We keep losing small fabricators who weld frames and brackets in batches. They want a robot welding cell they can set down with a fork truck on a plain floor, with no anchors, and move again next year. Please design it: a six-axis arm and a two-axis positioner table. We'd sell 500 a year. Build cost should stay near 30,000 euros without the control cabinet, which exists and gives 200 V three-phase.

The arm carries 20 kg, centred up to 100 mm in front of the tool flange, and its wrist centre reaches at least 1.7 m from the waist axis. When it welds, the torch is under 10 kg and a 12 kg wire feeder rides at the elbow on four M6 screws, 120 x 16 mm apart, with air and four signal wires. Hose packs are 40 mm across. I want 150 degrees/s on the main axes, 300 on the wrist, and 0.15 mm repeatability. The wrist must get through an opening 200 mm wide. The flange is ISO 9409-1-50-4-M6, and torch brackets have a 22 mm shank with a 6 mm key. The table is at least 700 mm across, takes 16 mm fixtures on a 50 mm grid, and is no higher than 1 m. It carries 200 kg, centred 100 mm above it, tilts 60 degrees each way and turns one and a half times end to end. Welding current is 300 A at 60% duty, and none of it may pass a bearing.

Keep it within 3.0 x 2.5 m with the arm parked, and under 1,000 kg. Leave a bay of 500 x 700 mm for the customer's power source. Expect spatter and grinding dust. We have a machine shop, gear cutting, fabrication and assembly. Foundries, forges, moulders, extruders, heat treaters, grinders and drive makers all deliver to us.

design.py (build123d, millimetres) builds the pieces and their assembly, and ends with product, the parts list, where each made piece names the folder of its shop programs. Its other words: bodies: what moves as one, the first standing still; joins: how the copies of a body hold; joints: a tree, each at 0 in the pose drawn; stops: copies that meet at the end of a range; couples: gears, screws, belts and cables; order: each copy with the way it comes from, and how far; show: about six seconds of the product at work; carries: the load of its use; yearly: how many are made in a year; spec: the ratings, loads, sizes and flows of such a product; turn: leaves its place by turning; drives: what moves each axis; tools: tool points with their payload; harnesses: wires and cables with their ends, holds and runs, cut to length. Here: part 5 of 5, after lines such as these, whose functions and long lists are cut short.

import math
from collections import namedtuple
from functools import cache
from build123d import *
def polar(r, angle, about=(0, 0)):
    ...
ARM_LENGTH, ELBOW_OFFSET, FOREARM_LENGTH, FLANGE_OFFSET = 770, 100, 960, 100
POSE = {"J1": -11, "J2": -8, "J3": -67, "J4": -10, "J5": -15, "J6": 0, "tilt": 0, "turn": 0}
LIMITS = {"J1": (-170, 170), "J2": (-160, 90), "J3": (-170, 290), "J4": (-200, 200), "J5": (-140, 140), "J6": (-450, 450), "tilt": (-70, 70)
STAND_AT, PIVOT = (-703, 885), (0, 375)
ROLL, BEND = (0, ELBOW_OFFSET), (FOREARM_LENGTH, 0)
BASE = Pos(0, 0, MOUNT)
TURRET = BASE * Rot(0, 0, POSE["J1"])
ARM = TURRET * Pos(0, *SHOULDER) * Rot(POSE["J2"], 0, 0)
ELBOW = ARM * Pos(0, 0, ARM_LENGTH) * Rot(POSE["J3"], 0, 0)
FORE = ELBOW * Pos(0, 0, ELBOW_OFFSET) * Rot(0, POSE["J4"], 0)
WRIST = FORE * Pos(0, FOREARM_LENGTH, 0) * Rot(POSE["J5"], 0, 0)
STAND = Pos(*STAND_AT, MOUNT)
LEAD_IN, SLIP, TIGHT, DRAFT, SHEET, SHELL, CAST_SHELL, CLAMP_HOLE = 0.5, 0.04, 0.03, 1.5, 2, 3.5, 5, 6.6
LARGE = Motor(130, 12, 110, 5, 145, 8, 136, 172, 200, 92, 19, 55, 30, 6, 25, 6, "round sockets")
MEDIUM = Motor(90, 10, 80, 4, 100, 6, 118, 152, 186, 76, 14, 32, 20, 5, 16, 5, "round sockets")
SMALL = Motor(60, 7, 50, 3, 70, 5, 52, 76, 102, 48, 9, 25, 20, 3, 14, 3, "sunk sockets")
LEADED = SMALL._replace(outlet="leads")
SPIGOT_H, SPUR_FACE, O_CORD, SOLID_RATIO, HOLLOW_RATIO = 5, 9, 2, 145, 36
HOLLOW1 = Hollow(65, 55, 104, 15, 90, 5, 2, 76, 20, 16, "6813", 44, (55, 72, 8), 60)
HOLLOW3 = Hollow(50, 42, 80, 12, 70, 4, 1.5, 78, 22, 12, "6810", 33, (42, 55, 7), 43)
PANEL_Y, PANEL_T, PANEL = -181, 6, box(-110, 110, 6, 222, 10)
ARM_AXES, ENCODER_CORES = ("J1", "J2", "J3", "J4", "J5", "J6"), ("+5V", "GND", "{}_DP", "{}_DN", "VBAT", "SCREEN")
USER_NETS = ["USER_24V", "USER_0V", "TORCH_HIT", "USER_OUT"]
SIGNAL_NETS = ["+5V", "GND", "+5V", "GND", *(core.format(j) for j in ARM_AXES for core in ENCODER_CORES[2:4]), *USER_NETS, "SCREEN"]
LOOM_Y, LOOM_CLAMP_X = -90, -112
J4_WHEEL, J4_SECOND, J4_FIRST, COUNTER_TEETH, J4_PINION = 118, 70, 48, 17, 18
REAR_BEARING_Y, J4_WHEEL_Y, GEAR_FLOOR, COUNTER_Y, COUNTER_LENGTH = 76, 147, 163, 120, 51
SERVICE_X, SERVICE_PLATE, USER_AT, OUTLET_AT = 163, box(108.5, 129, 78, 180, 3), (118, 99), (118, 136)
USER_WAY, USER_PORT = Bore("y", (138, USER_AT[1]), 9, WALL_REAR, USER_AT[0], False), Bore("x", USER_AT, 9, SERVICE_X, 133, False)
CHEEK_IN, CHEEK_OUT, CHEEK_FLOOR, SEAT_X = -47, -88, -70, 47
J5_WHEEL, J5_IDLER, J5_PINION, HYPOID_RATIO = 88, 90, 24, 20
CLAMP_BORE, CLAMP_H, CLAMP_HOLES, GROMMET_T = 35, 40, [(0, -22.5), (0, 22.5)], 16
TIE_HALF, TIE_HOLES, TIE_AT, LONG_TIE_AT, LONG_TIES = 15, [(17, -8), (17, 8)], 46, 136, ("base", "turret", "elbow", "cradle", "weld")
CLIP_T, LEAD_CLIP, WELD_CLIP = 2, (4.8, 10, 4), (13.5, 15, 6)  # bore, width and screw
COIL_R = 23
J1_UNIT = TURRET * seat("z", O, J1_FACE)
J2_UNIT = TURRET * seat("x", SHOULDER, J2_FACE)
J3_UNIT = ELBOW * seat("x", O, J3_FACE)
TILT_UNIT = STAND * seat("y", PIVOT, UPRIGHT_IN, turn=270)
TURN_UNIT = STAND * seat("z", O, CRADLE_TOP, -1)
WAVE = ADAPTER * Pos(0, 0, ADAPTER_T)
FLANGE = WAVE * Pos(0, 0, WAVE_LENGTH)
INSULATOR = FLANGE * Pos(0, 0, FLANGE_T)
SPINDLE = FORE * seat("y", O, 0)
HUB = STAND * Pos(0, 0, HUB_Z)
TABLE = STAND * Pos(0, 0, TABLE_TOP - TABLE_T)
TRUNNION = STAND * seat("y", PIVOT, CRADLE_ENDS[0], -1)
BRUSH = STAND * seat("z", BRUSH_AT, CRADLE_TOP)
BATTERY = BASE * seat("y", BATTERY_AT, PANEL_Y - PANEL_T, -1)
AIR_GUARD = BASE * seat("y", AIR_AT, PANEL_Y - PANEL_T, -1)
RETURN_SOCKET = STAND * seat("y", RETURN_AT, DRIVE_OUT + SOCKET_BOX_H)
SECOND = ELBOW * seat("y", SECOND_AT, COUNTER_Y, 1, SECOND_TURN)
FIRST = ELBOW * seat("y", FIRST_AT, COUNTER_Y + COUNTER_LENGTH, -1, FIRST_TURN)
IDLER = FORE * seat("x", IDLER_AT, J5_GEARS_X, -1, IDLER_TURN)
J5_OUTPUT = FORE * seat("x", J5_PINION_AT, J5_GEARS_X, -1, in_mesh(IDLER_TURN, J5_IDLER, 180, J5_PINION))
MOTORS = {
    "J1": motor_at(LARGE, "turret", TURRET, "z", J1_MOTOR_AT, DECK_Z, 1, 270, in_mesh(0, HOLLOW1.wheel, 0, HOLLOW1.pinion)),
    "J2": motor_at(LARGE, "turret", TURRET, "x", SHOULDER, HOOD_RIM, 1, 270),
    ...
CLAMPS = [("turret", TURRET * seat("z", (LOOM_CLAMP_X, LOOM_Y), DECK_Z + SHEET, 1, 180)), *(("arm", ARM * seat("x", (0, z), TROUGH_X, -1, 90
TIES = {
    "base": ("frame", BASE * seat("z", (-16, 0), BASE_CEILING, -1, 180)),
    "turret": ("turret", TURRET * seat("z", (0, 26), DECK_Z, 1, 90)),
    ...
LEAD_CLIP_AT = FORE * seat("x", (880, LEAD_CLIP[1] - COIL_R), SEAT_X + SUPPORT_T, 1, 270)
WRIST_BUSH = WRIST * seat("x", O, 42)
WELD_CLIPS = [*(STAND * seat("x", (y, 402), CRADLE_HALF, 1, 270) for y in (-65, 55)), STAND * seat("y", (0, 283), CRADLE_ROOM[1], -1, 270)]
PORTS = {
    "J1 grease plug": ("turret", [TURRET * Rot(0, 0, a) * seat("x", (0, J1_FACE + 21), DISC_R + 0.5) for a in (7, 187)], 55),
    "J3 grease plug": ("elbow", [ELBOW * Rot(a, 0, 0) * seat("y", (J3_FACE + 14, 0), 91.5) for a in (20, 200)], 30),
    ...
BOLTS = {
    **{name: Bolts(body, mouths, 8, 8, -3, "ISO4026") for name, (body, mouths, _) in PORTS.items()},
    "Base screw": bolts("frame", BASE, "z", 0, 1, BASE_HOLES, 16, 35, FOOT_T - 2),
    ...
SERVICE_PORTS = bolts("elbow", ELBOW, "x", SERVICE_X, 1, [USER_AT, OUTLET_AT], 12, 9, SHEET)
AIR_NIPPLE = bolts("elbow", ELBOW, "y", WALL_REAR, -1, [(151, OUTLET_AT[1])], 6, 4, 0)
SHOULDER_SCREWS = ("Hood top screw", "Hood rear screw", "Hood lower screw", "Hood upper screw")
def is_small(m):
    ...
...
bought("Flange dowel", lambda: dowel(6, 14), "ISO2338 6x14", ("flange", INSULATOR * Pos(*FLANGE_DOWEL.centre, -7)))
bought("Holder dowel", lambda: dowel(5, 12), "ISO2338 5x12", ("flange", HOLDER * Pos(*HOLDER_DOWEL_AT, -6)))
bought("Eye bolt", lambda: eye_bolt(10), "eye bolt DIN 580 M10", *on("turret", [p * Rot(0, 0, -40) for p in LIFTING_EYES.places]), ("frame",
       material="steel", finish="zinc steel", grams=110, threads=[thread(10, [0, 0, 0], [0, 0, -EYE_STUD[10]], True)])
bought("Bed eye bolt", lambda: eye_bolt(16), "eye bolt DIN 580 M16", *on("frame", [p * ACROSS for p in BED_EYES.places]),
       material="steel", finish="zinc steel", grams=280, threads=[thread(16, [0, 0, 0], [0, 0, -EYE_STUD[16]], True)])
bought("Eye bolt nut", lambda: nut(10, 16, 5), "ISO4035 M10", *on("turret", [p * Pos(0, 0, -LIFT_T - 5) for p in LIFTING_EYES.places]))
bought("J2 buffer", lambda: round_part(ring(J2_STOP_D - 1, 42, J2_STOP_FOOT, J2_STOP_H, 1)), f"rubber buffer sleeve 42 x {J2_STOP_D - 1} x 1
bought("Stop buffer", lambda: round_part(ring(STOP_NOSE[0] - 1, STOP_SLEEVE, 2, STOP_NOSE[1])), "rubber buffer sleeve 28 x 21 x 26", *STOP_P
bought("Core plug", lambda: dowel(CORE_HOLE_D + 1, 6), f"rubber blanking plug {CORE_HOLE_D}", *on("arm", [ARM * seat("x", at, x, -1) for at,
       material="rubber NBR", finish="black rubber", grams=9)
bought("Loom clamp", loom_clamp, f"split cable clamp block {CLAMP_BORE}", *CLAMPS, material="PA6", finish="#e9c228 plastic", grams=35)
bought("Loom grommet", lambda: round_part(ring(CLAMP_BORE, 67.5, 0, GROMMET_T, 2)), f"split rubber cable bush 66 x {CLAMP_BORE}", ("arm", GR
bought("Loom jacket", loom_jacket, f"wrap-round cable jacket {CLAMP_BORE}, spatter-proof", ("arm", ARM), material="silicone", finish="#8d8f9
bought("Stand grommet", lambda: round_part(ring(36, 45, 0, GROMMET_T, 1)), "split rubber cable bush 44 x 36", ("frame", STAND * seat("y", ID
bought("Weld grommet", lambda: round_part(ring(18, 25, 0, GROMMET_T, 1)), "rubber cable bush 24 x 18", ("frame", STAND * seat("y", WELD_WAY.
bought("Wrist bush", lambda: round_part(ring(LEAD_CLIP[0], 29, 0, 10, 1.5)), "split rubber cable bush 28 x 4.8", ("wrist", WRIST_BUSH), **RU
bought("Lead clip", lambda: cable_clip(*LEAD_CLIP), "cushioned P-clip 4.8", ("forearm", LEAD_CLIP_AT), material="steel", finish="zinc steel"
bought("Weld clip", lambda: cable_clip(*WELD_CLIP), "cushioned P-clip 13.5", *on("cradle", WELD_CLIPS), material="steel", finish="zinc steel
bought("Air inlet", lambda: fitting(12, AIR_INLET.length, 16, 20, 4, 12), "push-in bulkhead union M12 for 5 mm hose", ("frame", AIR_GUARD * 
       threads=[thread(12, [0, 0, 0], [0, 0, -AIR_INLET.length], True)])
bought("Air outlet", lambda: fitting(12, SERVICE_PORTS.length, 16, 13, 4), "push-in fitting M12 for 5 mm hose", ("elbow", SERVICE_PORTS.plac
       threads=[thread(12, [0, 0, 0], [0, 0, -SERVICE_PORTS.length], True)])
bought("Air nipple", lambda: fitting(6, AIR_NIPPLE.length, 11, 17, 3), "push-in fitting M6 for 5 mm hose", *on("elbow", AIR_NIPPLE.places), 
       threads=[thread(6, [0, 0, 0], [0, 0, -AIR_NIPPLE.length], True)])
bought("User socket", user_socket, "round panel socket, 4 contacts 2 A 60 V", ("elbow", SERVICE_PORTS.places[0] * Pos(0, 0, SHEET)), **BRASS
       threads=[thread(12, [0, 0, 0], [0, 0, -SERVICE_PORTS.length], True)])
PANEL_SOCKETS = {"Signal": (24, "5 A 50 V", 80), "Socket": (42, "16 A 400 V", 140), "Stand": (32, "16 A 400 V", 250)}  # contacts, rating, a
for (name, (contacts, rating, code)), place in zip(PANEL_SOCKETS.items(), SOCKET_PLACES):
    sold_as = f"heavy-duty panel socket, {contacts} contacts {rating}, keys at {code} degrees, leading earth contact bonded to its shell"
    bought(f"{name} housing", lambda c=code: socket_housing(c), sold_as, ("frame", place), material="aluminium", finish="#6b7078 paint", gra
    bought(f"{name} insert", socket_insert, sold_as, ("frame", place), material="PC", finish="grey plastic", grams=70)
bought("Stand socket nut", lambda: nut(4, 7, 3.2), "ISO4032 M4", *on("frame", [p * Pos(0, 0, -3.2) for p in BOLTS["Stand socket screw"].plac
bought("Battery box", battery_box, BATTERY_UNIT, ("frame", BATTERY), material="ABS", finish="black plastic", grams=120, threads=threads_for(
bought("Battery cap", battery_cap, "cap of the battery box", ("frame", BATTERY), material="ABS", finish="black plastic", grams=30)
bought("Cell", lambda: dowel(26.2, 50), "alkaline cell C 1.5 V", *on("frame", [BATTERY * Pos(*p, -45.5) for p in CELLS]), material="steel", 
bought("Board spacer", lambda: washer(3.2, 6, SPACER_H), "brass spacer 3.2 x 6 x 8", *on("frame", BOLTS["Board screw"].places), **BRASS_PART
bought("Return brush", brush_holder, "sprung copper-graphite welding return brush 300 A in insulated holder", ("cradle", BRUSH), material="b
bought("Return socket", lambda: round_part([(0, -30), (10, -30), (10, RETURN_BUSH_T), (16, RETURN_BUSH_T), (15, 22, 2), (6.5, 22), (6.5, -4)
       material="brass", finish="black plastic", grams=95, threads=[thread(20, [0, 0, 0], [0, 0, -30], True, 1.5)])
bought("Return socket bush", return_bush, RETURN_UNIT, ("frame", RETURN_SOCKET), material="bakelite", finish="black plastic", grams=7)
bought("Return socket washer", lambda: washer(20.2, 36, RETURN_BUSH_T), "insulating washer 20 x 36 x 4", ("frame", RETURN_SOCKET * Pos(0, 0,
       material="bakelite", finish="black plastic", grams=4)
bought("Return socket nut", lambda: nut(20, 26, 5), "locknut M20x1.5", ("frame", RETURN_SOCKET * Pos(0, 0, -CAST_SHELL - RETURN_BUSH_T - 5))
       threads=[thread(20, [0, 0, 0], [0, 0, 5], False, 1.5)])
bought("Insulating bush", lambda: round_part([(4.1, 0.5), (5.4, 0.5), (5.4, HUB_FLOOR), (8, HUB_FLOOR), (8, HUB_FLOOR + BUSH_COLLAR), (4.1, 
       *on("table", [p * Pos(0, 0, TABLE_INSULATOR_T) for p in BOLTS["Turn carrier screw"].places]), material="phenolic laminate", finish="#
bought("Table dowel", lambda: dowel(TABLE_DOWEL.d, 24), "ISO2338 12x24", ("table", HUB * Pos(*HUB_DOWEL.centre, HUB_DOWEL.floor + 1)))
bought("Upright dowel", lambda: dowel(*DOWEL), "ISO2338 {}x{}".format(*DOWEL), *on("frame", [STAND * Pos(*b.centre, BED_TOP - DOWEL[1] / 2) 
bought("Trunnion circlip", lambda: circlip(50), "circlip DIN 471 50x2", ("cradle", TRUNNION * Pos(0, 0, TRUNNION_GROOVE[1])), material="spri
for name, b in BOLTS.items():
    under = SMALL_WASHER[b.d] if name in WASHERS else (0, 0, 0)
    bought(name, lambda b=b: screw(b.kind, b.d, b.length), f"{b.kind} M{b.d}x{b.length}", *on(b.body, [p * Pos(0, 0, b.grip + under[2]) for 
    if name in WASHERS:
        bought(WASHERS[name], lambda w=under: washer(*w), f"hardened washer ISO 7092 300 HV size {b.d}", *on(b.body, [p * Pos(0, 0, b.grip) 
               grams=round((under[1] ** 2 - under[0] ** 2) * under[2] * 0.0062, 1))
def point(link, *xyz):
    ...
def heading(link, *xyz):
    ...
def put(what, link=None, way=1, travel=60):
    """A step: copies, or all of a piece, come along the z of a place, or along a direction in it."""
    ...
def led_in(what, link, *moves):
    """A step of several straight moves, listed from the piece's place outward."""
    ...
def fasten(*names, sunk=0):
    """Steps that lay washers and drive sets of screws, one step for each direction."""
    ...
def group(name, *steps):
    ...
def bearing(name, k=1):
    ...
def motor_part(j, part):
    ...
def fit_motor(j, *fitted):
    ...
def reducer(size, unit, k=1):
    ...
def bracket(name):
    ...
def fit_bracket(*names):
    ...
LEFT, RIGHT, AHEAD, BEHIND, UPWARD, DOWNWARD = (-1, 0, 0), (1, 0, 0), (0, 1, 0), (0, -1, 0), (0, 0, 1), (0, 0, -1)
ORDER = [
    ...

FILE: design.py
    group("second shaft", put("Countershaft-1"), put("Gear key-1", SECOND, RIGHT, 10), put("J4 second wheel", SECOND, -1, 30)),
    group("first shaft", put("Countershaft-2"), put("Gear key-2", FIRST, RIGHT, 10), put("J4 first wheel", FIRST, -1, 30)),
    group("forearm", put("Forearm"), put("Spindle", FORE, BEHIND, 10), *fasten("Spindle screw"), put(bearing("J5 main bearing"), FORE, RIGHT, 30), put("J5 oil seal", FORE, RIGHT, 15),
          put("@J5 drive", FORE, RIGHT, 140), *fasten("Hypoid screw"), put("@wrist", FORE, RIGHT, 130),
          # The support's bearing is pressed on while the wrist's other trunnion stands bare on the anvil
          put("Support dowel", FORE, RIGHT, 15), put("@support", FORE, RIGHT, 20), *fasten("Support screw"), put("J5 wheel", FORE, LEFT, 25), *fasten("J5 wheel screw"),
          put("@idler", FORE, LEFT, 30), *fasten("Idler screw"), put("Plug washer", FORE, AHEAD, 10), *fasten("J5 grease plug"),
          put("Gear cover gasket", FORE, LEFT, 10), put("Gear cover", FORE, LEFT, 10), *fasten("Gear cover screw", "J5 vent plug"),
          put("@gear case", FORE, BEHIND, 135), led_in("Spindle key", SPINDLE, (8, 0, 0), (0, 0, -110)),
          put("J4 wheel", FORE, BEHIND, 110), put("@first shaft", FORE, BEHIND), put("@second shaft", FORE, BEHIND), put("Spindle spacer", FORE, BEHIND, 90)),
    put("@forearm", FORE, AHEAD, 80), put("Spindle locknut", FORE, BEHIND, 20), *(put(name, ELBOW, AHEAD, 80) for name in every("Gear case screw")), *fit_bracket("elbow", "roll"),
    *fit_motor("J4", "J4 pinion"), *fit_motor("J3", "J3 pinion", "J3 end washer"),
    put("Flange dowel", WAVE, 1, 15), put("Insulator", WAVE, 1, 15), *fasten("Insulator screw", sunk=15), put("Holder dowel", WAVE, 1, 15), put("Torch holder", WAVE, 1, 10), *fasten("Holder screw", "Torch set screw", sunk=11),
    # The split clamps and the bush close round the loom as it is laid
    put("Side plate", TURRET, 1, 260), *fasten("Side plate screw"), put("Loom clamp-1", TURRET, 1, 20), *fasten("Turret clamp screw"), put(["Loom clamp-2", "Loom clamp-3", "Loom grommet-1"], ARM, LEFT), *fasten("Arm clamp screw"),
    put("Loom jacket") | {"in_place": "threaded"},
    put("Wrist bush", FORE, RIGHT, 20), put("Lead clip", FORE, RIGHT, 20), *fasten("Lead clip screw", "Base earth screw"),
    group("panel", put("Connector plate"), *(put(every(f"{name} housing", f"{name} insert"), BATTERY, 1, 25) for name in ("Signal", "Socket")), *fasten("Socket screw"),
          put("Battery box", BATTERY), *fasten("Battery screw"), put("Cell", BATTERY), put("Battery cap", BATTERY, 1, 10), *fasten("Battery cap screw"),
          put("Air guard", BATTERY), *fasten("Air guard screw"), put("Air inlet", BATTERY)),
    put("@panel", BATTERY), *fasten("Panel screw"),
    put("Loom cover", ARM, LEFT), *fasten("Loom cover screw"), put("Cable cover", FORE, RIGHT, 30), *fasten("Cable cover screw"),
    put("Elbow hood", ELBOW, RIGHT, 220), *fasten("Elbow hood screw", "Elbow face screw"), put("Shoulder hood", TURRET, RIGHT, 220), *fasten(*SHOULDER_SCREWS),
    group("tilt reducer", *reducer("Shoulder", TILT_UNIT, 2)), group("turn reducer", *reducer("Shoulder", TURN_UNIT, 3)),
    group("idle upright", put("Idle upright"), put(["Stop pin-2", "Stop pin-3"], STAND, AHEAD, 35), put(["Stop buffer-2", "Stop buffer-3", "Stand grommet-1"], STAND, AHEAD, 35), *fit_bracket("idle")),
    group("drive upright", put("Drive upright"), put("Weld grommet", STAND, BEHIND, 20), *fit_bracket("drive"), put("@tilt reducer", STAND, BEHIND), *fasten("Tilt case screw")),
    group("motor box", put("Motor box"), put(every("Stand housing", "Stand insert"), STAND, AHEAD, 25), *fasten("Stand socket screw"), put("Stand socket nut", STAND, BEHIND, 215),
          put(every("Return socket", "Return socket bush"), STAND, AHEAD, 35), put("Return socket washer", STAND, BEHIND, 215), put("Return socket nut", STAND, BEHIND, 215)),
    group("hub", put("Table hub"), put("Collector ring", HUB, -1), *fasten("Ring screw"), put(every("Insulating bush", "Table dowel"), HUB, 1, 110)),
    # The stand is screwed together on trestles; the cradle is then hung on its reducer, and trunnion and bearing go in from outside
    group("positioner", put("Bed"), put(every("Upright dowel", "Bed eye bolt"), STAND, 1, 30), put("@drive upright", STAND, 1, 210), *fasten("Drive upright screw"),
          put("@idle upright", STAND, 1, 150), *fasten("Idle upright screw"),
          led_in("Cradle", STAND, (0, -13, 0), (0, 0, 260)), *fasten("Tilt carrier screw"),
          put("Trunnion", TRUNNION, 1, 120), *fasten("Trunnion screw"), put(bearing("Trunnion bearing"), TRUNNION, 1, 75), put("Trunnion circlip", TRUNNION),
          put("@turn reducer", STAND), *fasten("Turn case screw"), *fit_bracket("cradle"), *fit_motor("Turn", "Shoulder reducer input-3"), *fit_motor("Tilt", "Shoulder reducer input-2"),
          put("Table insulator", STAND), put("@hub", STAND), *fasten("Turn carrier screw"), put("Return brush", STAND, 1, 200), *fasten("Brush screw"),
          *(put(name, place, 1, 20) for name, place in zip(every("Weld clip"), WELD_CLIPS)), *fasten("Weld clip screw", "Stand earth screw"),
          put("Belly cover", STAND, -1, 330), *fasten("Belly screw"), led_in(bracket("weld"), STAND, (0, -25, 0), (0, 0, -150)),
          led_in("Weld bracket screw", STAND, (0, -25, 0), (-35, 0, 0), (0, 0, -150)),
          put("Idle cover", STAND, BEHIND), *fasten("Idle cover screw"), put("@motor box", STAND, AHEAD, 210), *fasten("Motor box screw")),
    put("@positioner", STAND), *fasten("Stand screw"),
    group("table", put("Table top"), put("Table rib", TABLE, -1), *(put(name, TABLE, -1, 100) for name in every("Table skirt"))), put("@table", STAND, 1, 120), *fasten("Table screw"),
    *fasten(*PORTS, sunk=3),
]

JOINS = [
    *([f"Rail-{k + 1}", f"Beam-{k // 2 + 1}", "weld"] for k in range(4)),  # MAG fillets throughout the frame and the table
    *([f"{upper}-{a}", f"{lower}-{b}", "weld"] for upper, lower in (("Stool tube", "Rail"), ("Stand tube", "Beam")) for a in (1, 2) for b in (1, 2)),
    *([f"Tube cap-{k + 1}", tube, "weld"] for k, (tube, _) in enumerate(CAPS)),
    *([name, tube, "weld"] for name, _, _, tubes in STRAPS for tube in tubes),
    *([f"Gusset-{k + 1}", other, "weld"] for k, g in enumerate(GUSSETS) for other in g[:2]),
    *([f"Splice plate-{k + 1}", other, "weld"] for k in range(4) for other in (f"Rail-{k + 1}", f"Beam-{k // 2 + 1}")),
    *([f"{stool} deck-1", f"{stool} tube-{k}", "weld"] for stool in ("Stool", "Stand") for k in (1, 2)),
    *(["Bay deck-1", rail, "weld"] for rail in ("Rail-3", "Rail-4")), *([name, "Bay deck-1", "weld"] for name in every("Bay edge")),

    *([f"{pad}-{k + 1}", "Stool deck-1" if k < 2 else "Stand deck-1", "weld"] for pad in ("Pad", "Dowel pad") for k in range(4)),
    *([name, "Table top-1", "weld"] for name in every("Table skirt", "Table rib")),
    ["Loom jacket-1", "Loom clamp-3", "clamp"], ["Idler circlip-1", "Idler pin-1", "snap"], ["Trunnion circlip-1", "Trunnion-1", "snap"],
    *([a, b, "press"] for a, b in (
        ("J1 guard tube-1", "Waist reducer carrier-1"), ("J3 guard tube-1", "Elbow reducer carrier-1"), ("J1 tube seal-1", "Turret-1"), ("J3 tube seal-1", "Elbow housing-1"),
        ("Loom grommet-1", "Lower arm-1"), ("Stand grommet-1", "Idle upright-1"), ("Weld grommet-1", "Drive upright-1"), ("Wrist bush-1", "Wrist housing-1"),
        ("J4 oil seal-1", "Gear case-1"), ("J4 rear seal-1", "Elbow housing-1"), ("J5 oil seal-1", "Forearm-1"), ("Collector ring-1", "Table hub-1"),
        ("J2 buffer-1", "J2 stop-1"), *((plug, "Lower arm-1") for plug in every("Core plug")),
        ("J4 second wheel-1", "Countershaft-1"), ("J4 first wheel-1", "Countershaft-2"), ("J5 pinion-1", "Hypoid output-1"), ("Seal sleeve-1", "Wrist housing-1"),
        *zip(every("Stop pin"), ("Turret-1", "Idle upright-1", "Idle upright-1")), *zip(every("Stop buffer"), every("Stop pin")),
        ("Hypoid input-1", motor_part("J5", "rotor")),
        ("Flange dowel-1", "Tool flange-1"), ("Holder dowel-1", "Insulator-1"), ("J5 stop pin-1", "Wrist housing-1"),  # dowels are m6 in H7 and drawn at their nominal size
        *zip(every("Pad dowel"), every("Dowel pad")), *((name, "Bed-1") for name in every("Upright dowel")), ("Table dowel-1", "Table hub-1"),
        *((name, host) for d, host in (("Gear case", "Elbow housing-1"), ("Support", "Forearm-1"), ("Adapter", "Wrist housing-1"), ("J2", "Lower arm-1"), ("J3", "Lower arm-1")) for name in every(f"{d} dowel")))),
    *([ring_copy, host, "press"] for name, k, *hosts in (
        ("J1 gear bearing", 1, None, "Turret-1"), ("J3 gear bearing", 1, None, "Elbow housing-1"),  # their inner rings slide onto the input sleeves
        ("Spindle bearing", 1, None, "Gear case-1"), ("Spindle bearing", 2, None, "Elbow housing-1"),  # the locknut clamps their inner rings
        *(("Countershaft bearing", k, None, host) for k, host in enumerate(("Front cup-1", "Gear case-1", "Rear cup-1", "Elbow housing-1"), 1)),
        ("J4 pinion bearing", 1, None, "Gear case-1"),  # these journals are h5, and push in by hand
        ("Idler bearing", 1, "Idler pin-1", "J5 idler-1"), ("J5 main bearing", 1, "Wrist housing-1", "Forearm-1"), ("J5 support bearing", 1, "Wrist housing-1", "Wrist support-1"),
        ("Trunnion bearing", 1, "Trunnion-1", None)) for ring_copy, host in zip(bearing(name, k), hosts) if host),
]


# ---------------------------------------------------------------- joints and gearing
def hinge(name, parent, child, link, way=(0, 0, 1)):
    joint = {"name": name, "type": "hinge", "on": parent, "moves": child, "at": point(link, 0, 0, 0), "axis": heading(link, *way)}
    return joint | {"range": [limit - POSE[name] for limit in LIMITS[name]]} if name in LIMITS else joint


def gears(follows, drive, driven_teeth, driving_teeth, *between):
    return {"follows": follows, "drive": drive, "ratio": -driving_teeth / driven_teeth, "between": list(between)}


def unit(follows, drive, ratio, *between):
    return {"follows": follows, "drive": drive, "ratio": ratio, "between": list(between), "unit": True}


JOINTS = [
    hinge("J1", "frame", "turret", J1_UNIT), hinge("J2", "turret", "arm", J2_UNIT), hinge("J3", "arm", "elbow", J3_UNIT),
    hinge("J4", "elbow", "forearm", SPINDLE * Pos(0, 0, GEAR_FLOOR)), hinge("J5", "forearm", "wrist", WRIST, RIGHT), hinge("J6", "wrist", "flange", FLANGE),
    hinge("tilt", "frame", "cradle", TILT_UNIT), hinge("turn", "cradle", "table", TURN_UNIT),
    hinge("J1 centre gear", "turret", "J1 centre gear", J1_UNIT), hinge("J3 centre gear", "elbow", "J3 centre gear", J3_UNIT),
    hinge("J4 second shaft", "elbow", "J4 second shaft", SECOND), hinge("J4 first shaft", "elbow", "J4 first shaft", FIRST, (0, 0, -1)),
    hinge("J5 idler", "forearm", "J5 idler", IDLER, (0, 0, -1)), hinge("J5 pinion", "forearm", "J5 pinion", J5_OUTPUT, (0, 0, -1)),
    *(hinge(f"{j} rotor", body, f"{j} rotor", rotor, (0, 0, -1 if is_small(m) else 1)) for j, (m, body, _, rotor) in MOTORS.items()),
]
# How many degrees past each end of its travel an axis meets its stop, and what meets there
STOPS = {"J1": (0.8, [("Stop buffer-1", "Stop block-1")] * 2), "J2": (0.5, [("J2 buffer-1", "Turret-1")] * 2), "J5": (1, [("J5 stop pin-1", "Forearm-1")] * 2),
         "tilt": (0.6, [("Cradle-1", "Stop buffer-2"), ("Cradle-1", "Stop buffer-3")])}
COUPLES = [
    unit("J1 centre gear", "J1", HOLLOW_RATIO, "Waist reducer input-1", "Waist reducer carrier-1"), gears("J1 rotor", "J1 centre gear", HOLLOW1.pinion, HOLLOW1.wheel, "J1 pinion-1", "J1 centre gear-1"),
    unit("J3 centre gear", "J3", HOLLOW_RATIO, "Elbow reducer input-1", "Elbow reducer carrier-1"), gears("J3 rotor", "J3 centre gear", HOLLOW3.pinion, HOLLOW3.wheel, "J3 pinion-1", "J3 centre gear-1"),
    *(unit(f"{j} rotor", joint, SOLID_RATIO, f"Shoulder reducer input-{k}", f"Shoulder reducer carrier-{k}") for k, j, joint in ((1, "J2", "J2"), (2, "Tilt", "tilt"), (3, "Turn", "turn"))),
    gears("J4 second shaft", "J4", COUNTER_TEETH, J4_WHEEL, "Countershaft-1", "J4 wheel-1"), gears("J4 first shaft", "J4 second shaft", COUNTER_TEETH, J4_SECOND, "Countershaft-2", "J4 second wheel-1"),
    gears("J4 rotor", "J4 first shaft", J4_PINION, J4_FIRST, "J4 pinion-1", "J4 first wheel-1"),
    gears("J5 idler", "J5", J5_IDLER, J5_WHEEL, "J5 idler-1", "J5 wheel-1"), gears("J5 pinion", "J5 idler", J5_PINION, J5_IDLER, "J5 pinion-1", "J5 idler-1"),
    unit("J5 rotor", "J5 pinion", HYPOID_RATIO, "Hypoid input-1", "Hypoid output-1"), unit("J6 rotor", "J6", -50, "Wave generator-1", "Flexspline-1"),
]
# Rated and peak N m, and degrees a second. Rated is the motor's torque times the ratio, less 15% in a cycloidal, 20% in the hypoid, 35% in the strain wave and 2% in a spur stage,
# and no more than the reducer's own rating
RATINGS = {"J1": (900, 1500, 165), "J2": (1080, 2000, 165), "J3": (425, 750, 175), "J4": (55, 130, 350), "J5": (45, 110, 340), "J6": (25, 56, 520), "Tilt": (1080, 2000, 50), "Turn": (1080, 2000, 70)}

# ---------------------------------------------------------------- wiring
# All rails come from the control cabinet, which holds the fuses, the amplifiers and the stop circuit that cuts them and drops the brakes:
#   200 V three-phase, one amplifier a motor: 10 A for J1, J2, tilt and turn, 5 A for J3, 2.5 A for J4 to J6; lower base socket and stand socket
#   24 V, one output a brake: 0.9, 0.5 and 0.3 A; the same sockets
#   5 V, 0.1 A an encoder, each in a screened cable whose drain lands on a pin at both ends; upper base socket through the encoder board, and stand socket
#   24 V, 0.5 A, an input for the torch's collision switch and an output, from the upper base socket to the user socket at the elbow
#   6 V from four cells keeps the arm's counts, through a limiting resistor and a diode on the encoder board; the cabinet's battery keeps the positioner's
POWER_CORES = {"U": "red", "V": "white", "W": "black", "PE": "green-yellow", "BK+": "yellow", "BK-": "blue"}
FEEDS = {LARGE: ("M23 6", "AWG14", 10, 0.9), MEDIUM: ("M17 6", "AWG18", 5, 0.5), **dict.fromkeys((SMALL, LEADED), ("Micro-Fit 2x3", "AWG22", 2.5, 0.3))}
ENCODER_COLOURS, LOOM, USER_PLUG = ("red", "black", "white", "blue", "orange", "green"), "grey conduit 26", (146, 66, 112)


def site(link, xyz, **ways):
    return {"at": point(link, *xyz), **{word: heading(link, *way) for word, way in ways.items()}}


def via(link, *points):
    return [point(link, *p) for p in points]


def tie(name, bundle, along=UPWARD):
    """A bundle tied to a bracket."""
    return {"tie": bracket(name), **site(TIES[name][1], (-bundle / 2, 0, LONG_TIE_AT if name in LONG_TIES else TIE_AT), along=along)}


def clip(copy, place, size):
    return {"by": copy, **site(place, (size[1], 0, size[0] / 2 + CLIP_T + 0.1), along=AHEAD)}


def sleeved(*run, cover="sleeve"):
    return {"via": list(run), "cover": cover}


def panel_end(name):
    contacts, _, code = PANEL_SOCKETS[name]
    return {"on": f"{name} housing-1", "drawn": f"{name} insert-1", "by": f"heavy-duty {contacts}", "amps": 5 if name == "Signal" else 16, "fitted_in_place": True,
            "keyed": f"coding keys {code} degrees apart", **site(COPIES[f"{name} housing"][0][1], (0, 0, -16), out=DOWNWARD, row=RIGHT)}


def earth_end(casting, screws, out):
    return {"on": casting, "by": "ring M6", **site(BOLTS[screws].places[0], (0, 0, 0), out=out, row=UPWARD)}


def motor_ends(*axes):
    """A motor's power and encoder plugs are of different families, so that neither enters the other's socket."""
    ends = {}
    for j in axes:
        m, _, case, _ = MOTORS[j]
        plugs = FEEDS[m][0], "JST PHD 6" if m is SMALL else "M12 8"
        more = {"exit": heading(FORE, *BEHIND)} if j == "J5" else {}
        for name, (mouth, out), part, plug in zip(("power", "encoder"), (power_socket(m), encoder_socket(m)), ("stator", "stator" if is_small(m) else "encoder"), plugs):
            ends[f"{j} {name}"] = {"on": motor_part(j, part), "by": plug, **site(case, mouth, out=out, row=AHEAD if m is SMALL else UPWARD), **more}
    return ends


def inline_ends(name, other, out):
    """The plug pairs under the cable cover, where the J6 motor's leads join the arm's harness."""
    return {f"{name} {kind}": {"by": plug, "body": "forearm", "mates": f"{other} {kind}", "fitted_in_place": True, **site(FORE, (SEAT_X + 6, 785, z), out=out, row=RIGHT)}
            for kind, plug, z in (("power", "Micro-Fit 2x3", -12), ("encoder", "JST SM 6", 4))}


def power_wires(socket, *axes):
    """Loose fine-stranded wires with thin, slippery insulation, which bear the joints' twist."""
    wires = []
    for j in axes:
        _, size, amps, brake_amps = FEEDS[MOTORS[j][0]]
        for pin, (core, colour) in enumerate(POWER_CORES.items(), 1):
            wires.append(["PE" if core == "PE" else f"{j}_{core}", f"{socket}.{len(wires) + 1}", f"{j} power.{pin}", f"{size if pin < 5 else 'AWG24'} PTFE flex 600 V {colour}", amps if pin < 4 else brake_amps * (pin > 4)])
    return wires + [["PE", f"{socket}.{len(wires) + 1}", "earth.1", "2.5 mm2 green-yellow", 0]]


def user_wires(source, first_pin, end):
    return [[net, f"{source}.{first_pin + k}", f"{end}.{k + 1}", "AWG24 PTFE flex grey", 0.5] for k, net in enumerate(USER_NETS)]


def encoder_cables(source, first_pin, *axes):
    """Each encoder has one thin torsion cable: supply, twisted data pair and battery inside a screen, with a drain wire."""
    return [{"kind": "5x0.14 screened twisted robot cable", "d": 3.5, "from": source, "to": f"{j} encoder",
             "cores": [[net.format(j), str(first_pin + len(ENCODER_CORES) * k + i), str(i + 1), colour, 0.1 if i < 2 else 0.01] for i, (net, colour) in enumerate(zip(ENCODER_CORES, ENCODER_COLOURS))]}
            for k, j in enumerate(axes)]


# The J6 leads are gripped in the wrist's trunnion and cross J5 in a loose coil, which only opens and closes; the encoder's are twisted, in a screen of braid
COIL = [(77 - 1.1 * k, *polar(COIL_R, 135 - 45 * k, BEND)) for k in range(14)]
# Through J1 and J3 the wires lie loose and greased in a wide sleeve, tied at mid-travel, and each twists by itself: over 450 mm for 170 degrees each way at J1,
# and over 865 mm, from the arm's lower clamp through the jacket to the elbow's tie, for 230 at J3. That is 380 and 270 degrees a metre; the hose bears 400, the encoder cables 570.
# The runs behind the connector plate and the motor box lie in loops, so that both come off with their sockets wired
HARNESSES = [
    {"name": "Arm", "after": "Lead clip screw-1",
     "ends": {"socket": panel_end("Socket"), "board": {"board": "Encoder board-1", "ref": "J3"}, "wrist board": {"board": "Encoder board-1", "ref": "J4"},
              "earth": earth_end("Base-1", "Base earth screw", BEHIND), **motor_ends(*ARM_AXES[:5]), **inline_ends("J6", "Wrist.arm", BEHIND),
              "air in": {"on": "Air inlet-1", "by": "fitting", **site(AIR_GUARD, (0, 0, -PANEL_T - 12), out=DOWNWARD)},
              "air out": {"on": "Air nipple-1", "by": "fitting", **site(AIR_NIPPLE.places[0], (0, 0, 17), out=UPWARD)},
              "user": {"by": "JST SM 4", "body": "elbow", "mates": "User.plug", **site(ELBOW, USER_PLUG, out=BEHIND, row=UPWARD)}},
     "holds": {"inlet": site(BASE, (-36, -105, 66), along=AHEAD), "board fork": site(BASE, (0, -66, 105), along=DOWNWARD), "base": tie("base", 22), "turret": tie("turret", 22),
               "turret fork": site(TURRET, (0, -32, 566), along=BEHIND),
               **{f"clamp {k + 1}": {"by": f"Loom clamp-{k + 1}", **site(place, (0, 0, CLAMP_H / 2), along=RIGHT)} for k, (_, place) in enumerate(CLAMPS[:2])},
               "elbow": tie("elbow", 14), "elbow fork": site(ELBOW, (130, 45, 28), along=UPWARD), "roll": tie("roll", 9, AHEAD),
               "forearm": {"tie": "Wrist support-1", **site(FORE, (SEAT_X - 5, 703, 0), along=AHEAD)}},
     "runs": [sleeved("socket", 67, "inlet", 325, *via(BASE, (-70, -30, 45), (-65, 45, 15), (-15, 50, 5)), "base", 452, "turret", 78, "turret fork"),
              ["inlet", 150, *via(BASE, (-50, -70, 85), (-72, -76, 125)), "earth"],
              ["board", 90, "board fork"], ["wrist board", 90, "board fork"], sleeved("board fork", 190, *via(BASE, (0, -68, 45), (-4, -35, 12)), "base"),
              ["air in", 370, *via(BASE, (75, -60, 35), (80, 30, 15), (30, 45, 5)), "base"],
              sleeved("turret", 195, *via(TURRET, (3, 42, 552), (5, 68, 500)), "J2 power"), ["turret", 280, *via(TURRET, (15, 50, 572), (80, 74, 555), (140, 76, 490)), "J2 encoder"],
              sleeved("turret fork", 175, *via(TURRET, (14, -76, 500)), "J1 power"), ["turret fork", 150, *via(TURRET, (-4, -85, 560), (25, -85, 568)), "J1 encoder"],
              sleeved("turret fork", 275, *via(TURRET, (-8, -92, 510), (-20, LOOM_Y, 430), (-65, LOOM_Y, 408)), "clamp 1"),
              sleeved("clamp 1", 650, *via(TURRET, (-200, -88, 394), (-250, -40, 391), (-255, 29, 402), (-250, 90, 458), (-245, 128, 527), (-224, 164, 661), (-197, 177, 715)), "clamp 2", cover=LOOM),
              sleeved("clamp 2", 865, *via(ARM, (-179, 0, 520), (-184, 0, 586), (-230, 0, 643), (-276, 0, 712), (-255, 0, 758), (-200, 0, ARM_LENGTH), (-60, 0, ARM_LENGTH)), "elbow", 104, "elbow fork"),
              sleeved("elbow fork", 205, *via(ELBOW, (105, 40, 88), (55, 40, 126), (20, 41, 131)), "J3 power"), ["elbow fork", 118, *via(ELBOW, (130, 48, 92)), "J3 encoder"],
              ["elbow fork", 145, *via(ELBOW, (148, 45, 100)), "air out"], ["elbow fork", 110, *via(ELBOW, (142, 28, 85)), "user"],
              sleeved("elbow fork", 100, "J4 power"), ["elbow fork", 103, "J4 encoder"], sleeved("elbow fork", 200, *via(ELBOW, (95, 28, 76), (28, 18, 99)), "roll"),
              sleeved("roll", 672, *via(FORE, (0, 100, 0), (0, 220, 0), (10, 600, 0), (31, 670, 0)), "forearm"),
              ["forearm", 52, "J5 power"], ["forearm", 53, "J5 encoder"], ["forearm", 80, "J6 power"], ["forearm", 75, "J6 encoder"]],
     "wires": power_wires("socket", *ARM_AXES) + user_wires("wrist board", 13, "user"),
     "cables": [*encoder_cables("board", 1, *ARM_AXES[:4]), *encoder_cables("wrist board", 1, *ARM_AXES[4:]), {"kind": "PU hose 5x3", "d": 5, "from": "air in", "to": "air out"}]},
    {"name": "Wrist", "after": "Lead clip screw-1",
     "ends": {**inline_ends("arm", "Arm.J6", AHEAD), "motor": {"on": motor_part("J6", "stator"), "by": "lead", "pitch": 0.4, **site(MOTORS["J6"][2], small_outlet(LEADED, 0)[0], out=RIGHT, row=UPWARD)}},
     "holds": {"clip": clip("Lead clip-1", LEAD_CLIP_AT, LEAD_CLIP), "bush": {"by": "Wrist bush-1", **site(WRIST_BUSH, (0, 0, 5), along=UPWARD)}},
     "runs": [sleeved("motor", 18.5, "bush", 385, *via(FORE, (62, FOREARM_LENGTH - 3, -3), (73, FOREARM_LENGTH - 15, -3), *COIL), "clip", cover="braid"),
              ["clip", 95, "arm power"], sleeved("clip", 95, "arm encoder", cover="twisted")],
     "wires": [*([net, f"arm power.{pin}", f"motor.{pin}", *wire] for pin, (net, _, _, *wire) in enumerate(power_wires("socket", "J6")[:-1], 1)),
               *([net.format("J6"), f"arm encoder.{pin}", f"motor.{pin + 6}", f"AWG28 PTFE flex {colour}", 0.1] for pin, (net, colour) in enumerate(zip(ENCODER_CORES, ENCODER_COLOURS), 1))]},

    {"name": "User", "after": "Lead clip screw-1",
     "ends": {"plug": {"by": "JST SM 4", "body": "elbow", "mates": "Arm.user", "fitted_in_place": True, **site(ELBOW, USER_PLUG, out=AHEAD, row=UPWARD)},
              "socket": {"on": "User socket-1", "by": "lead", "pitch": 1.2, **site(SERVICE_PORTS.places[0], (0, 0, SHEET - SERVICE_PORTS.length), out=DOWNWARD, row=AHEAD)}},
     "runs": [["plug", 60, *via(ELBOW, (USER_WAY.centre[0], 105, USER_AT[1])), "socket"]], "wires": user_wires("plug", 1, "socket")},
    {"name": "Signals", "after": "Lead clip screw-1", "ends": {"socket": panel_end("Signal"), "board": {"board": "Encoder board-1", "ref": "J1"}},
     "runs": [["socket", 585, *via(BASE, (-38, -80, 140), (-50, 10, 135), (-95, 20, 120), (-105, -35, 100), (-60, -85, 100), (-14, -92, 130)), "board"]],
     "cables": [{"kind": "20x0.25 screened twisted-pair cable", "d": 8.5, "from": "socket", "to": "board",
                 "cores": [[net, str(pin), str(pin), "white" if pin % 2 else "blue", 0.3 if pin < 5 else 0.5 if net in USER_NETS else 0.01] for pin, net in enumerate(SIGNAL_NETS, 1)]}]},
    {"name": "Battery", "after": "Lead clip screw-1",
     "ends": {"cells": {"on": "Battery box-1", "by": "lead", "pitch": 6, **site(BATTERY, (0, 0, -52), out=DOWNWARD, row=RIGHT)}, "board": {"board": "Encoder board-1", "ref": "J2"}},
     "runs": [sleeved("cells", 290, *via(BASE, (80, -60, 120), (70, -25, 95), (40, -55, 95), (28, -88, 135)), "board", cover="twisted")],
     "wires": [["CELLS", "cells.1", "board.1", "AWG24 red", 0.01], ["GND", "cells.2", "board.2", "AWG24 black", 0.01]]},
    {"name": "Positioner", "after": "Weld clip screw-3",
     "ends": {"socket": panel_end("Stand"), "earth": earth_end("Drive upright-1", "Stand earth screw", RIGHT), **motor_ends("Tilt", "Turn")},
     "holds": {"tilt fork": site(STAND, (-10, 370, 100), along=BEHIND), "drive": tie("drive", 10), "idle": tie("idle", 10, AHEAD), "cradle": tie("cradle", 10)},
     "runs": [sleeved("socket", 395, *via(STAND, (-30, 375, 125), (-25, 345, 165), (-10, 380, 205), (0, 425, 185), (5, 435, 140), (-5, 410, 102)), "tilt fork"),
              ["tilt fork", 175, *via(STAND, (15, 310, 140), (40, 275, 170)), "earth"],
              sleeved("tilt fork", 280, *via(STAND, (-50, 305, 160), (-78, 300, 250)), "Tilt power"), ["tilt fork", 320, *via(STAND, (-45, 325, 150), (-60, 400, 250)), "Tilt encoder"],
              sleeved("tilt fork", 204, "drive", 505, *via(STAND, (0, 0, 90), (0, -228, 94)), "idle", 460, *via(STAND, (0, -287, 320), (0, -235, PIVOT[1]), (0, -160, PIVOT[1])), "cradle"),
              sleeved("cradle", 255, *via(STAND, (-25, -112, 212), (-62, -108, 240), (-80, -100, 315)), "Turn power"), ["cradle", 135, *via(STAND, (-25, -100, 205)), "Turn encoder"]],
     "wires": power_wires("socket", "Tilt", "Turn"), "cables": encoder_cables("socket", 21, "Tilt", "Turn")},
    {"name": "Weld return", "after": "Weld clip screw-3",  # 300 A at 60% duty; it crosses the tilt in an open loop, away from the servo cables
     "ends": {"brush": {"on": "Return brush-1", "by": "screw", "amps": 300, "mm2": 70, **site(BRUSH, (24, 0, 40), out=RIGHT)},
              "return": {"on": "Return socket-1", "by": "screw", "amps": 300, "mm2": 70, **site(RETURN_SOCKET, (0, 0, -30), out=DOWNWARD)}},
     "holds": {**{f"clip {k}": clip(f"Weld clip-{k}", place, WELD_CLIP) for k, place in enumerate(WELD_CLIPS, 1)}, "weld": tie("weld", 14, AHEAD)},
     "runs": [["brush", 190, *via(STAND, (85, -143, 455), (118, -115, 405)), "clip 1", 121, "clip 2", 240, *via(STAND, (118, 105, 350), (80, 111, 280)), "clip 3",
               545, *via(STAND, (-72, 111, 266), (-125, 108, 238), (-146, 103, 185), (-120, 94, 120), (-85, 84, 65)), "weld",
               745, *via(STAND, (25, 95, 58), (54, 165, 108), (54, 235, 116), (56, 330, 120), (60, 385, 175), (50, 345, 230), (35, 305, 180), (40, 360, 122)), "return"]],
     "wires": [["WELD", "return.1", "brush.1", "70 mm2 silicone flex black", 232]]},
]

if __name__ == "__main__":
    assembly = Compound(children=[
        *copies("Beam"),  # Beam
        *copies("Rail"),  # Rail
        *copies("Stool tube"),  # Stool tube
        *copies("Stand tube"),  # Stand tube
        *copies("Tube cap"),  # Tube cap
        *copies("Short strap"),  # Short strap
        *copies("Long strap"),  # Long strap
        *copies("Gusset"),  # Gusset
        *copies("Splice plate"),  # Splice plate
        *copies("Stool deck"),  # Stool deck
        *copies("Stand deck"),  # Stand deck
        *copies("Bay deck"),  # Bay deck
        *copies("Bay edge"),  # Bay edge
        *copies("Pad"),  # Pad
        *copies("Dowel pad"),  # Dowel pad
        *copies("Pad dowel"),  # Pad dowel
        *copies("Levelling foot"),  # Levelling foot
        *copies("Foot nut"),  # Foot nut
        *copies("Base"),  # Base
        *copies("Connector plate"),  # Connector plate
        *copies("Air guard"),  # Air guard
        *copies("Stop block"),  # Stop block
        *copies("Encoder board"),  # Encoder board
        *copies("Tie bracket"),  # Tie bracket
        *copies("Long tie bracket"),  # Long tie bracket
        *copies("J1 guard tube"),  # J1 guard tube
        *copies("J1 centre gear"),  # J1 centre gear
        *copies("J1 pinion"),  # J1 pinion
        *copies("Turret"),  # Turret
        *copies("Shoulder hood"),  # Shoulder hood
        *copies("Side plate"),  # Side plate
        *copies("Lifting plate"),  # Lifting plate
        *copies("Stop pin"),  # Stop pin
        *copies("Lower arm"),  # Lower arm
        *copies("J2 adapter"),  # J2 adapter
        *copies("J2 stop"),  # J2 stop
        *copies("Loom cover"),  # Loom cover
        *copies("J3 guard tube"),  # J3 guard tube
        *copies("J3 centre gear"),  # J3 centre gear
        *copies("J3 pinion"),  # J3 pinion
        *copies("Elbow housing"),  # Elbow housing
        *copies("Elbow hood"),  # Elbow hood
        *copies("Service plate"),  # Service plate
        *copies("Gear case"),  # Gear case
        *copies("Spindle"),  # Spindle
        *copies("Spindle spacer"),  # Spindle spacer
        *copies("J4 wheel"),  # J4 wheel
        *copies("Countershaft"),  # Countershaft
        *copies("J4 second wheel"),  # J4 second wheel
        *copies("J4 first wheel"),  # J4 first wheel
        *copies("J4 pinion"),  # J4 pinion
        *copies("Rear cup"),  # Rear cup
        *copies("Front cup"),  # Front cup
        *copies("Forearm"),  # Forearm
        *copies("Gear cover"),  # Gear cover
        *copies("Gear cover gasket"),  # Gear cover gasket
        *copies("Wrist support"),  # Wrist support
        *copies("Cable cover"),  # Cable cover
        *copies("J5 pinion"),  # J5 pinion
        *copies("J5 idler"),  # J5 idler
        *copies("Idler pin"),  # Idler pin
        *copies("Hypoid sleeve"),  # Hypoid sleeve
        *copies("J5 wheel"),  # J5 wheel
        *copies("Wrist housing"),  # Wrist housing
        *copies("Seal sleeve"),  # Seal sleeve
        *copies("J6 adapter"),  # J6 adapter
        *copies("Tool flange"),  # Tool flange
        *copies("Insulator"),  # Insulator
        *copies("Torch holder"),  # Torch holder
        *copies("Bed"),  # Bed
        *copies("Drive upright"),  # Drive upright
        *copies("Idle upright"),  # Idle upright
        *copies("Idle cover"),  # Idle cover
        *copies("Motor box"),  # Motor box
        *copies("Cradle"),  # Cradle
        *copies("Belly cover"),  # Belly cover
        *copies("Trunnion"),  # Trunnion
        *copies("Table hub"),  # Table hub
        *copies("Table insulator"),  # Table insulator
        *copies("Collector ring"),  # Collector ring
        *copies("Table top"),  # Table top
        *copies("Table skirt"),  # Table skirt
        *copies("Table rib"),  # Table rib
        *copies("Large motor stator"),  # Large motor stator
        *copies("Large motor rotor"),  # Large motor rotor
        *copies("Large motor brake"),  # Large motor brake
        *copies("Large motor encoder"),  # Large motor encoder
        *copies("Large motor oil seal"),  # Large motor oil seal
        *copies("Large motor key"),  # Large motor key
        *copies("Large motor O-ring"),  # Large motor O-ring
        *copies("Medium motor stator"),  # Medium motor stator
        *copies("Medium motor rotor"),  # Medium motor rotor
        *copies("Medium motor brake"),  # Medium motor brake
        *copies("Medium motor encoder"),  # Medium motor encoder
        *copies("Medium motor oil seal"),  # Medium motor oil seal
        *copies("Medium motor key"),  # Medium motor key
        *copies("Medium motor O-ring"),  # Medium motor O-ring
        *copies("Small motor stator"),  # Small motor stator
        *copies("Small motor rotor"),  # Small motor rotor
        *copies("Small motor brake"),  # Small motor brake
        *copies("Small motor encoder"),  # Small motor encoder
        *copies("Small motor oil seal"),  # Small motor oil seal
        *copies("Small motor key"),  # Small motor key
        *copies("Wrist motor stator"),  # Wrist motor stator
        *copies("Wrist motor rotor"),  # Wrist motor rotor
        *copies("Wrist motor brake"),  # Wrist motor brake
        *copies("Wrist motor encoder"),  # Wrist motor encoder
        *copies("Wrist motor oil seal"),  # Wrist motor oil seal
        *copies("Wrist motor key"),  # Wrist motor key
        *copies("Waist reducer case"),  # Waist reducer case
        *copies("Waist reducer carrier"),  # Waist reducer carrier
        *copies("Waist reducer crank"),  # Waist reducer crank
        *copies("Waist reducer oil seal"),  # Waist reducer oil seal
        *copies("Waist case O-ring"),  # Waist case O-ring
        *copies("Waist carrier O-ring"),  # Waist carrier O-ring
        *copies("Shoulder reducer case"),  # Shoulder reducer case
        *copies("Shoulder reducer carrier"),  # Shoulder reducer carrier
        *copies("Shoulder reducer crank"),  # Shoulder reducer crank
        *copies("Shoulder reducer oil seal"),  # Shoulder reducer oil seal
        *copies("Shoulder case O-ring"),  # Shoulder case O-ring
        *copies("Shoulder carrier O-ring"),  # Shoulder carrier O-ring
        *copies("Elbow reducer case"),  # Elbow reducer case
        *copies("Elbow reducer carrier"),  # Elbow reducer carrier
        *copies("Elbow reducer crank"),  # Elbow reducer crank
        *copies("Elbow reducer oil seal"),  # Elbow reducer oil seal
        *copies("Elbow case O-ring"),  # Elbow case O-ring
        *copies("Elbow carrier O-ring"),  # Elbow carrier O-ring
        *copies("Waist reducer input"),  # Waist reducer input
        *copies("J1 end washer"),  # J1 end washer
        *copies("Elbow reducer input"),  # Elbow reducer input
        *copies("J3 end washer"),  # J3 end washer
        *copies("Adapter O-ring"),  # Adapter O-ring
        *copies("Shoulder reducer input"),  # Shoulder reducer input
        *copies("Hypoid case"),  # Hypoid case
        *copies("Hypoid input"),  # Hypoid input
        *copies("Hypoid output"),  # Hypoid output
        *copies("Circular spline"),  # Circular spline
        *copies("Flexspline"),  # Flexspline
        *copies("Wave generator"),  # Wave generator
        *copies("J1 gear bearing inner"),  # J1 gear bearing inner
        *copies("J1 gear bearing outer"),  # J1 gear bearing outer
        *copies("J3 gear bearing inner"),  # J3 gear bearing inner
        *copies("J3 gear bearing outer"),  # J3 gear bearing outer
        *copies("Spindle bearing inner"),  # Spindle bearing inner
        *copies("Spindle bearing outer"),  # Spindle bearing outer
        *copies("Countershaft bearing inner"),  # Countershaft bearing inner
        *copies("Countershaft bearing outer"),  # Countershaft bearing outer
        *copies("J4 pinion bearing inner"),  # J4 pinion bearing inner
        *copies("J4 pinion bearing outer"),  # J4 pinion bearing outer
        *copies("Idler bearing inner"),  # Idler bearing inner
        *copies("Idler bearing outer"),  # Idler bearing outer
        *copies("J5 main bearing inner"),  # J5 main bearing inner
        *copies("J5 main bearing outer"),  # J5 main bearing outer
        *copies("J5 support bearing inner"),  # J5 support bearing inner
        *copies("J5 support bearing outer"),  # J5 support bearing outer
        *copies("Trunnion bearing inner"),  # Trunnion bearing inner
        *copies("Trunnion bearing outer"),  # Trunnion bearing outer
        *copies("J1 tube seal"),  # J1 tube seal
        *copies("J3 tube seal"),  # J3 tube seal
        *copies("J4 rear seal"),  # J4 rear seal
        *copies("J4 oil seal"),  # J4 oil seal
        *copies("J5 oil seal"),  # J5 oil seal
        *copies("Spindle locknut"),  # Spindle locknut
        *copies("Spindle shim"),  # Spindle shim
        *copies("Support shim"),  # Support shim
        *copies("Spindle key"),  # Spindle key
        *copies("Gear key"),  # Gear key
        *copies("J5 key"),  # J5 key
        *copies("Idler circlip"),  # Idler circlip
        *copies("Cup O-ring"),  # Cup O-ring
        *copies("Cup washer"),  # Cup washer
        *copies("Plug washer"),  # Plug washer
        *copies("J2 dowel"),  # J2 dowel
        *copies("J3 dowel"),  # J3 dowel
        *copies("J5 stop pin"),  # J5 stop pin
        *copies("Gear case dowel"),  # Gear case dowel
        *copies("Support dowel"),  # Support dowel
        *copies("Adapter dowel"),  # Adapter dowel
        *copies("Flange dowel"),  # Flange dowel
        *copies("Holder dowel"),  # Holder dowel
        *copies("Eye bolt"),  # Eye bolt
        *copies("Bed eye bolt"),  # Bed eye bolt
        *copies("Eye bolt nut"),  # Eye bolt nut
        *copies("J2 buffer"),  # J2 buffer
        *copies("Stop buffer"),  # Stop buffer
        *copies("Core plug"),  # Core plug
        *copies("Loom clamp"),  # Loom clamp
        *copies("Loom grommet"),  # Loom grommet
        *copies("Loom jacket"),  # Loom jacket
        *copies("Stand grommet"),  # Stand grommet
        *copies("Weld grommet"),  # Weld grommet
        *copies("Wrist bush"),  # Wrist bush
        *copies("Lead clip"),  # Lead clip
        *copies("Weld clip"),  # Weld clip
        *copies("Air inlet"),  # Air inlet
        *copies("Air outlet"),  # Air outlet
        *copies("Air nipple"),  # Air nipple
        *copies("User socket"),  # User socket
        *copies("Signal housing"),  # Signal housing
        *copies("Signal insert"),  # Signal insert
        *copies("Socket housing"),  # Socket housing
        *copies("Socket insert"),  # Socket insert
        *copies("Stand housing"),  # Stand housing
        *copies("Stand insert"),  # Stand insert
        *copies("Stand socket nut"),  # Stand socket nut
        *copies("Battery box"),  # Battery box
        *copies("Battery cap"),  # Battery cap
        *copies("Cell"),  # Cell
        *copies("Board spacer"),  # Board spacer
        *copies("Return brush"),  # Return brush
        *copies("Return socket"),  # Return socket
        *copies("Return socket bush"),  # Return socket bush
        *copies("Return socket washer"),  # Return socket washer
        *copies("Return socket nut"),  # Return socket nut
        *copies("Insulating bush"),  # Insulating bush
        *copies("Table dowel"),  # Table dowel
        *copies("Upright dowel"),  # Upright dowel
        *copies("Trunnion circlip"),  # Trunnion circlip
        *copies("J1 grease plug"),  # J1 grease plug
        *copies("J3 grease plug"),  # J3 grease plug
        *copies("J4 grease plug"),  # J4 grease plug
        *copies("Tilt grease plug"),  # Tilt grease plug
        *copies("Turn grease plug"),  # Turn grease plug
        *copies("Base screw"),  # Base screw
        *copies("Base washer"),  # Base washer
        *copies("Panel screw"),  # Panel screw
        *copies("Stop screw"),  # Stop screw
        *copies("Socket screw"),  # Socket screw
        *copies("Battery screw"),  # Battery screw
        *copies("Battery cap screw"),  # Battery cap screw
        *copies("Air guard screw"),  # Air guard screw
        *copies("Board screw"),  # Board screw
        *copies("J1 carrier screw"),  # J1 carrier screw
        *copies("J1 case screw"),  # J1 case screw
        *copies("J1 gear screw"),  # J1 gear screw
        *copies("Lifting plate screw"),  # Lifting plate screw
        *copies("Side plate screw"),  # Side plate screw
        *copies("Hood top screw"),  # Hood top screw
        *copies("Hood rear screw"),  # Hood rear screw
        *copies("Hood lower screw"),  # Hood lower screw
        *copies("Hood upper screw"),  # Hood upper screw
        *copies("J2 case screw"),  # J2 case screw
        *copies("J2 carrier screw"),  # J2 carrier screw
        *copies("J2 carrier washer"),  # J2 carrier washer
        *copies("J2 grease plug"),  # J2 grease plug
        *copies("J2 stop screw"),  # J2 stop screw
        *copies("Spare stop plug"),  # Spare stop plug
        *copies("Loom cover screw"),  # Loom cover screw
        *copies("J3 case screw"),  # J3 case screw
        *copies("J3 carrier screw"),  # J3 carrier screw
        *copies("J3 carrier washer"),  # J3 carrier washer
        *copies("J3 gear screw"),  # J3 gear screw
        *copies("Elbow hood screw"),  # Elbow hood screw
        *copies("Elbow face screw"),  # Elbow face screw
        *copies("Service plate screw"),  # Service plate screw
        *copies("Gear case screw"),  # Gear case screw
        *copies("Rear cup screw"),  # Rear cup screw
        *copies("Front cup screw"),  # Front cup screw
        *copies("Spindle screw"),  # Spindle screw
        *copies("Hypoid screw"),  # Hypoid screw
        *copies("Idler screw"),  # Idler screw
        *copies("J5 grease plug"),  # J5 grease plug
        *copies("J5 wheel screw"),  # J5 wheel screw
        *copies("Gear cover screw"),  # Gear cover screw
        *copies("J5 vent plug"),  # J5 vent plug
        *copies("Support screw"),  # Support screw
        *copies("Cable cover screw"),  # Cable cover screw
        *copies("Strain wave screw"),  # Strain wave screw
        *copies("Flange screw"),  # Flange screw
        *copies("Insulator screw"),  # Insulator screw
        *copies("Insulator washer"),  # Insulator washer
        *copies("Holder screw"),  # Holder screw
        *copies("Torch set screw"),  # Torch set screw
        *copies("Stand screw"),  # Stand screw
        *copies("Stand washer"),  # Stand washer
        *copies("Drive upright screw"),  # Drive upright screw
        *copies("Idle upright screw"),  # Idle upright screw
        *copies("Tilt case screw"),  # Tilt case screw
        *copies("Tilt carrier screw"),  # Tilt carrier screw
        *copies("Turn case screw"),  # Turn case screw
        *copies("Turn carrier screw"),  # Turn carrier screw
        *copies("Turn carrier washer"),  # Turn carrier washer
        *copies("Ring screw"),  # Ring screw
        *copies("Trunnion screw"),  # Trunnion screw
        *copies("Table screw"),  # Table screw
        *copies("Belly screw"),  # Belly screw
        *copies("Idle cover screw"),  # Idle cover screw
        *copies("Motor box screw"),  # Motor box screw
        *copies("Stand socket screw"),  # Stand socket screw
        *copies("Base earth screw"),  # Base earth screw
        *copies("Stand earth screw"),  # Stand earth screw
        *copies("Brush screw"),  # Brush screw
        *copies("Weld clip screw"),  # Weld clip screw
        *copies("Lead clip screw"),  # Lead clip screw
        *copies("J1 motor screw"),  # J1 motor screw
        *copies("J2 motor screw"),  # J2 motor screw
        *copies("J3 motor screw"),  # J3 motor screw
        *copies("J4 motor screw"),  # J4 motor screw
        *copies("J5 motor screw"),  # J5 motor screw
        *copies("J6 motor screw"),  # J6 motor screw
        *copies("Tilt motor screw"),  # Tilt motor screw
        *copies("Turn motor screw"),  # Turn motor screw
        *copies("J1 draw screw"),  # J1 draw screw
        *copies("J2 draw screw"),  # J2 draw screw
        *copies("J3 draw screw"),  # J3 draw screw
        *copies("J6 draw screw"),  # J6 draw screw
        *copies("Tilt draw screw"),  # Tilt draw screw
        *copies("Turn draw screw"),  # Turn draw screw
        *copies("J4 draw screw"),  # J4 draw screw
        *copies("Turret clamp screw"),  # Turret clamp screw
        *copies("Arm clamp screw"),  # Arm clamp screw
        *copies("Base bracket screw"),  # Base bracket screw
        *copies("Turret bracket screw"),  # Turret bracket screw
        *copies("Elbow bracket screw"),  # Elbow bracket screw
        *copies("Roll bracket screw"),  # Roll bracket screw
        *copies("Cradle bracket screw"),  # Cradle bracket screw
        *copies("Idle bracket screw"),  # Idle bracket screw
        *copies("Drive bracket screw"),  # Drive bracket screw
        *copies("Weld bracket screw"),  # Weld bracket screw
    ])

product = {
    "name": "Six-axis welding robot with table positioner",
    "yearly": 500,
    "pieces": PIECES,
    "bodies": {body: [f"{name}-{k + 1}" for name, held in COPIES.items() for k, (b, _) in enumerate(held) if b == body] for body in ["frame", *(j["moves"] for j in JOINTS)]},
    "joins": JOINS,
    "joints": JOINTS,
    "stops": [{"joint": j, "at": round(limit - POSE[j] + math.copysign(past, limit), 1), "between": list(pair)} for j, (past, pairs) in STOPS.items() for limit, pair in zip(LIMITS[j], pairs)],
    "couples": COUPLES,
    "drives": [{"joint": j if j in POSE else j.lower(), "by": [motor_part(j, "stator"), motor_part(j, "rotor")], "rated": rated, "peak": peak, "speed": speed, "brake": True} for j, (rated, peak, speed) in RATINGS.items()],
    "tools": [{"on": "Tool flange-1", "at": point(INSULATOR, 0, 0, 0), "payload_kg": 20}],  # with its centre up to 100 beyond the flange: 39 N m at J4 and J5
    "carries": [{"on": ["Table top-1"], "newtons": 2000}],  # work with its centre 100 above the table
    "order": ORDER,
    "harnesses": HARNESSES,
    "show": [{"move": {"J2": 20, "J3": 40, "J4": 10, "J5": -60}, "seconds": 0.8}, {"move": {"J1": 41, "J4": 37, "J5": -45, "tilt": 20}, "seconds": 0.8},
             {"move": {"J2": 16, "J3": 17, "J5": -26}, "seconds": 0.6},
             {"move": {"J1": 29, "J2": -3, "J3": 34, "J5": -29, "J6": 450, "turn": 135}, "seconds": 2.4, "steady": True},
             {"move": {"J1": 0, "J2": 20, "J3": 40, "J4": 10, "J6": 0, "tilt": 0}, "seconds": 1.4}, {"move": {"J2": 0, "J3": 0, "J4": 0, "J5": 0}, "seconds": 0.7}],
    "spec": {"grams": 220000 + 273000 + 320000, "volts": 200},
}
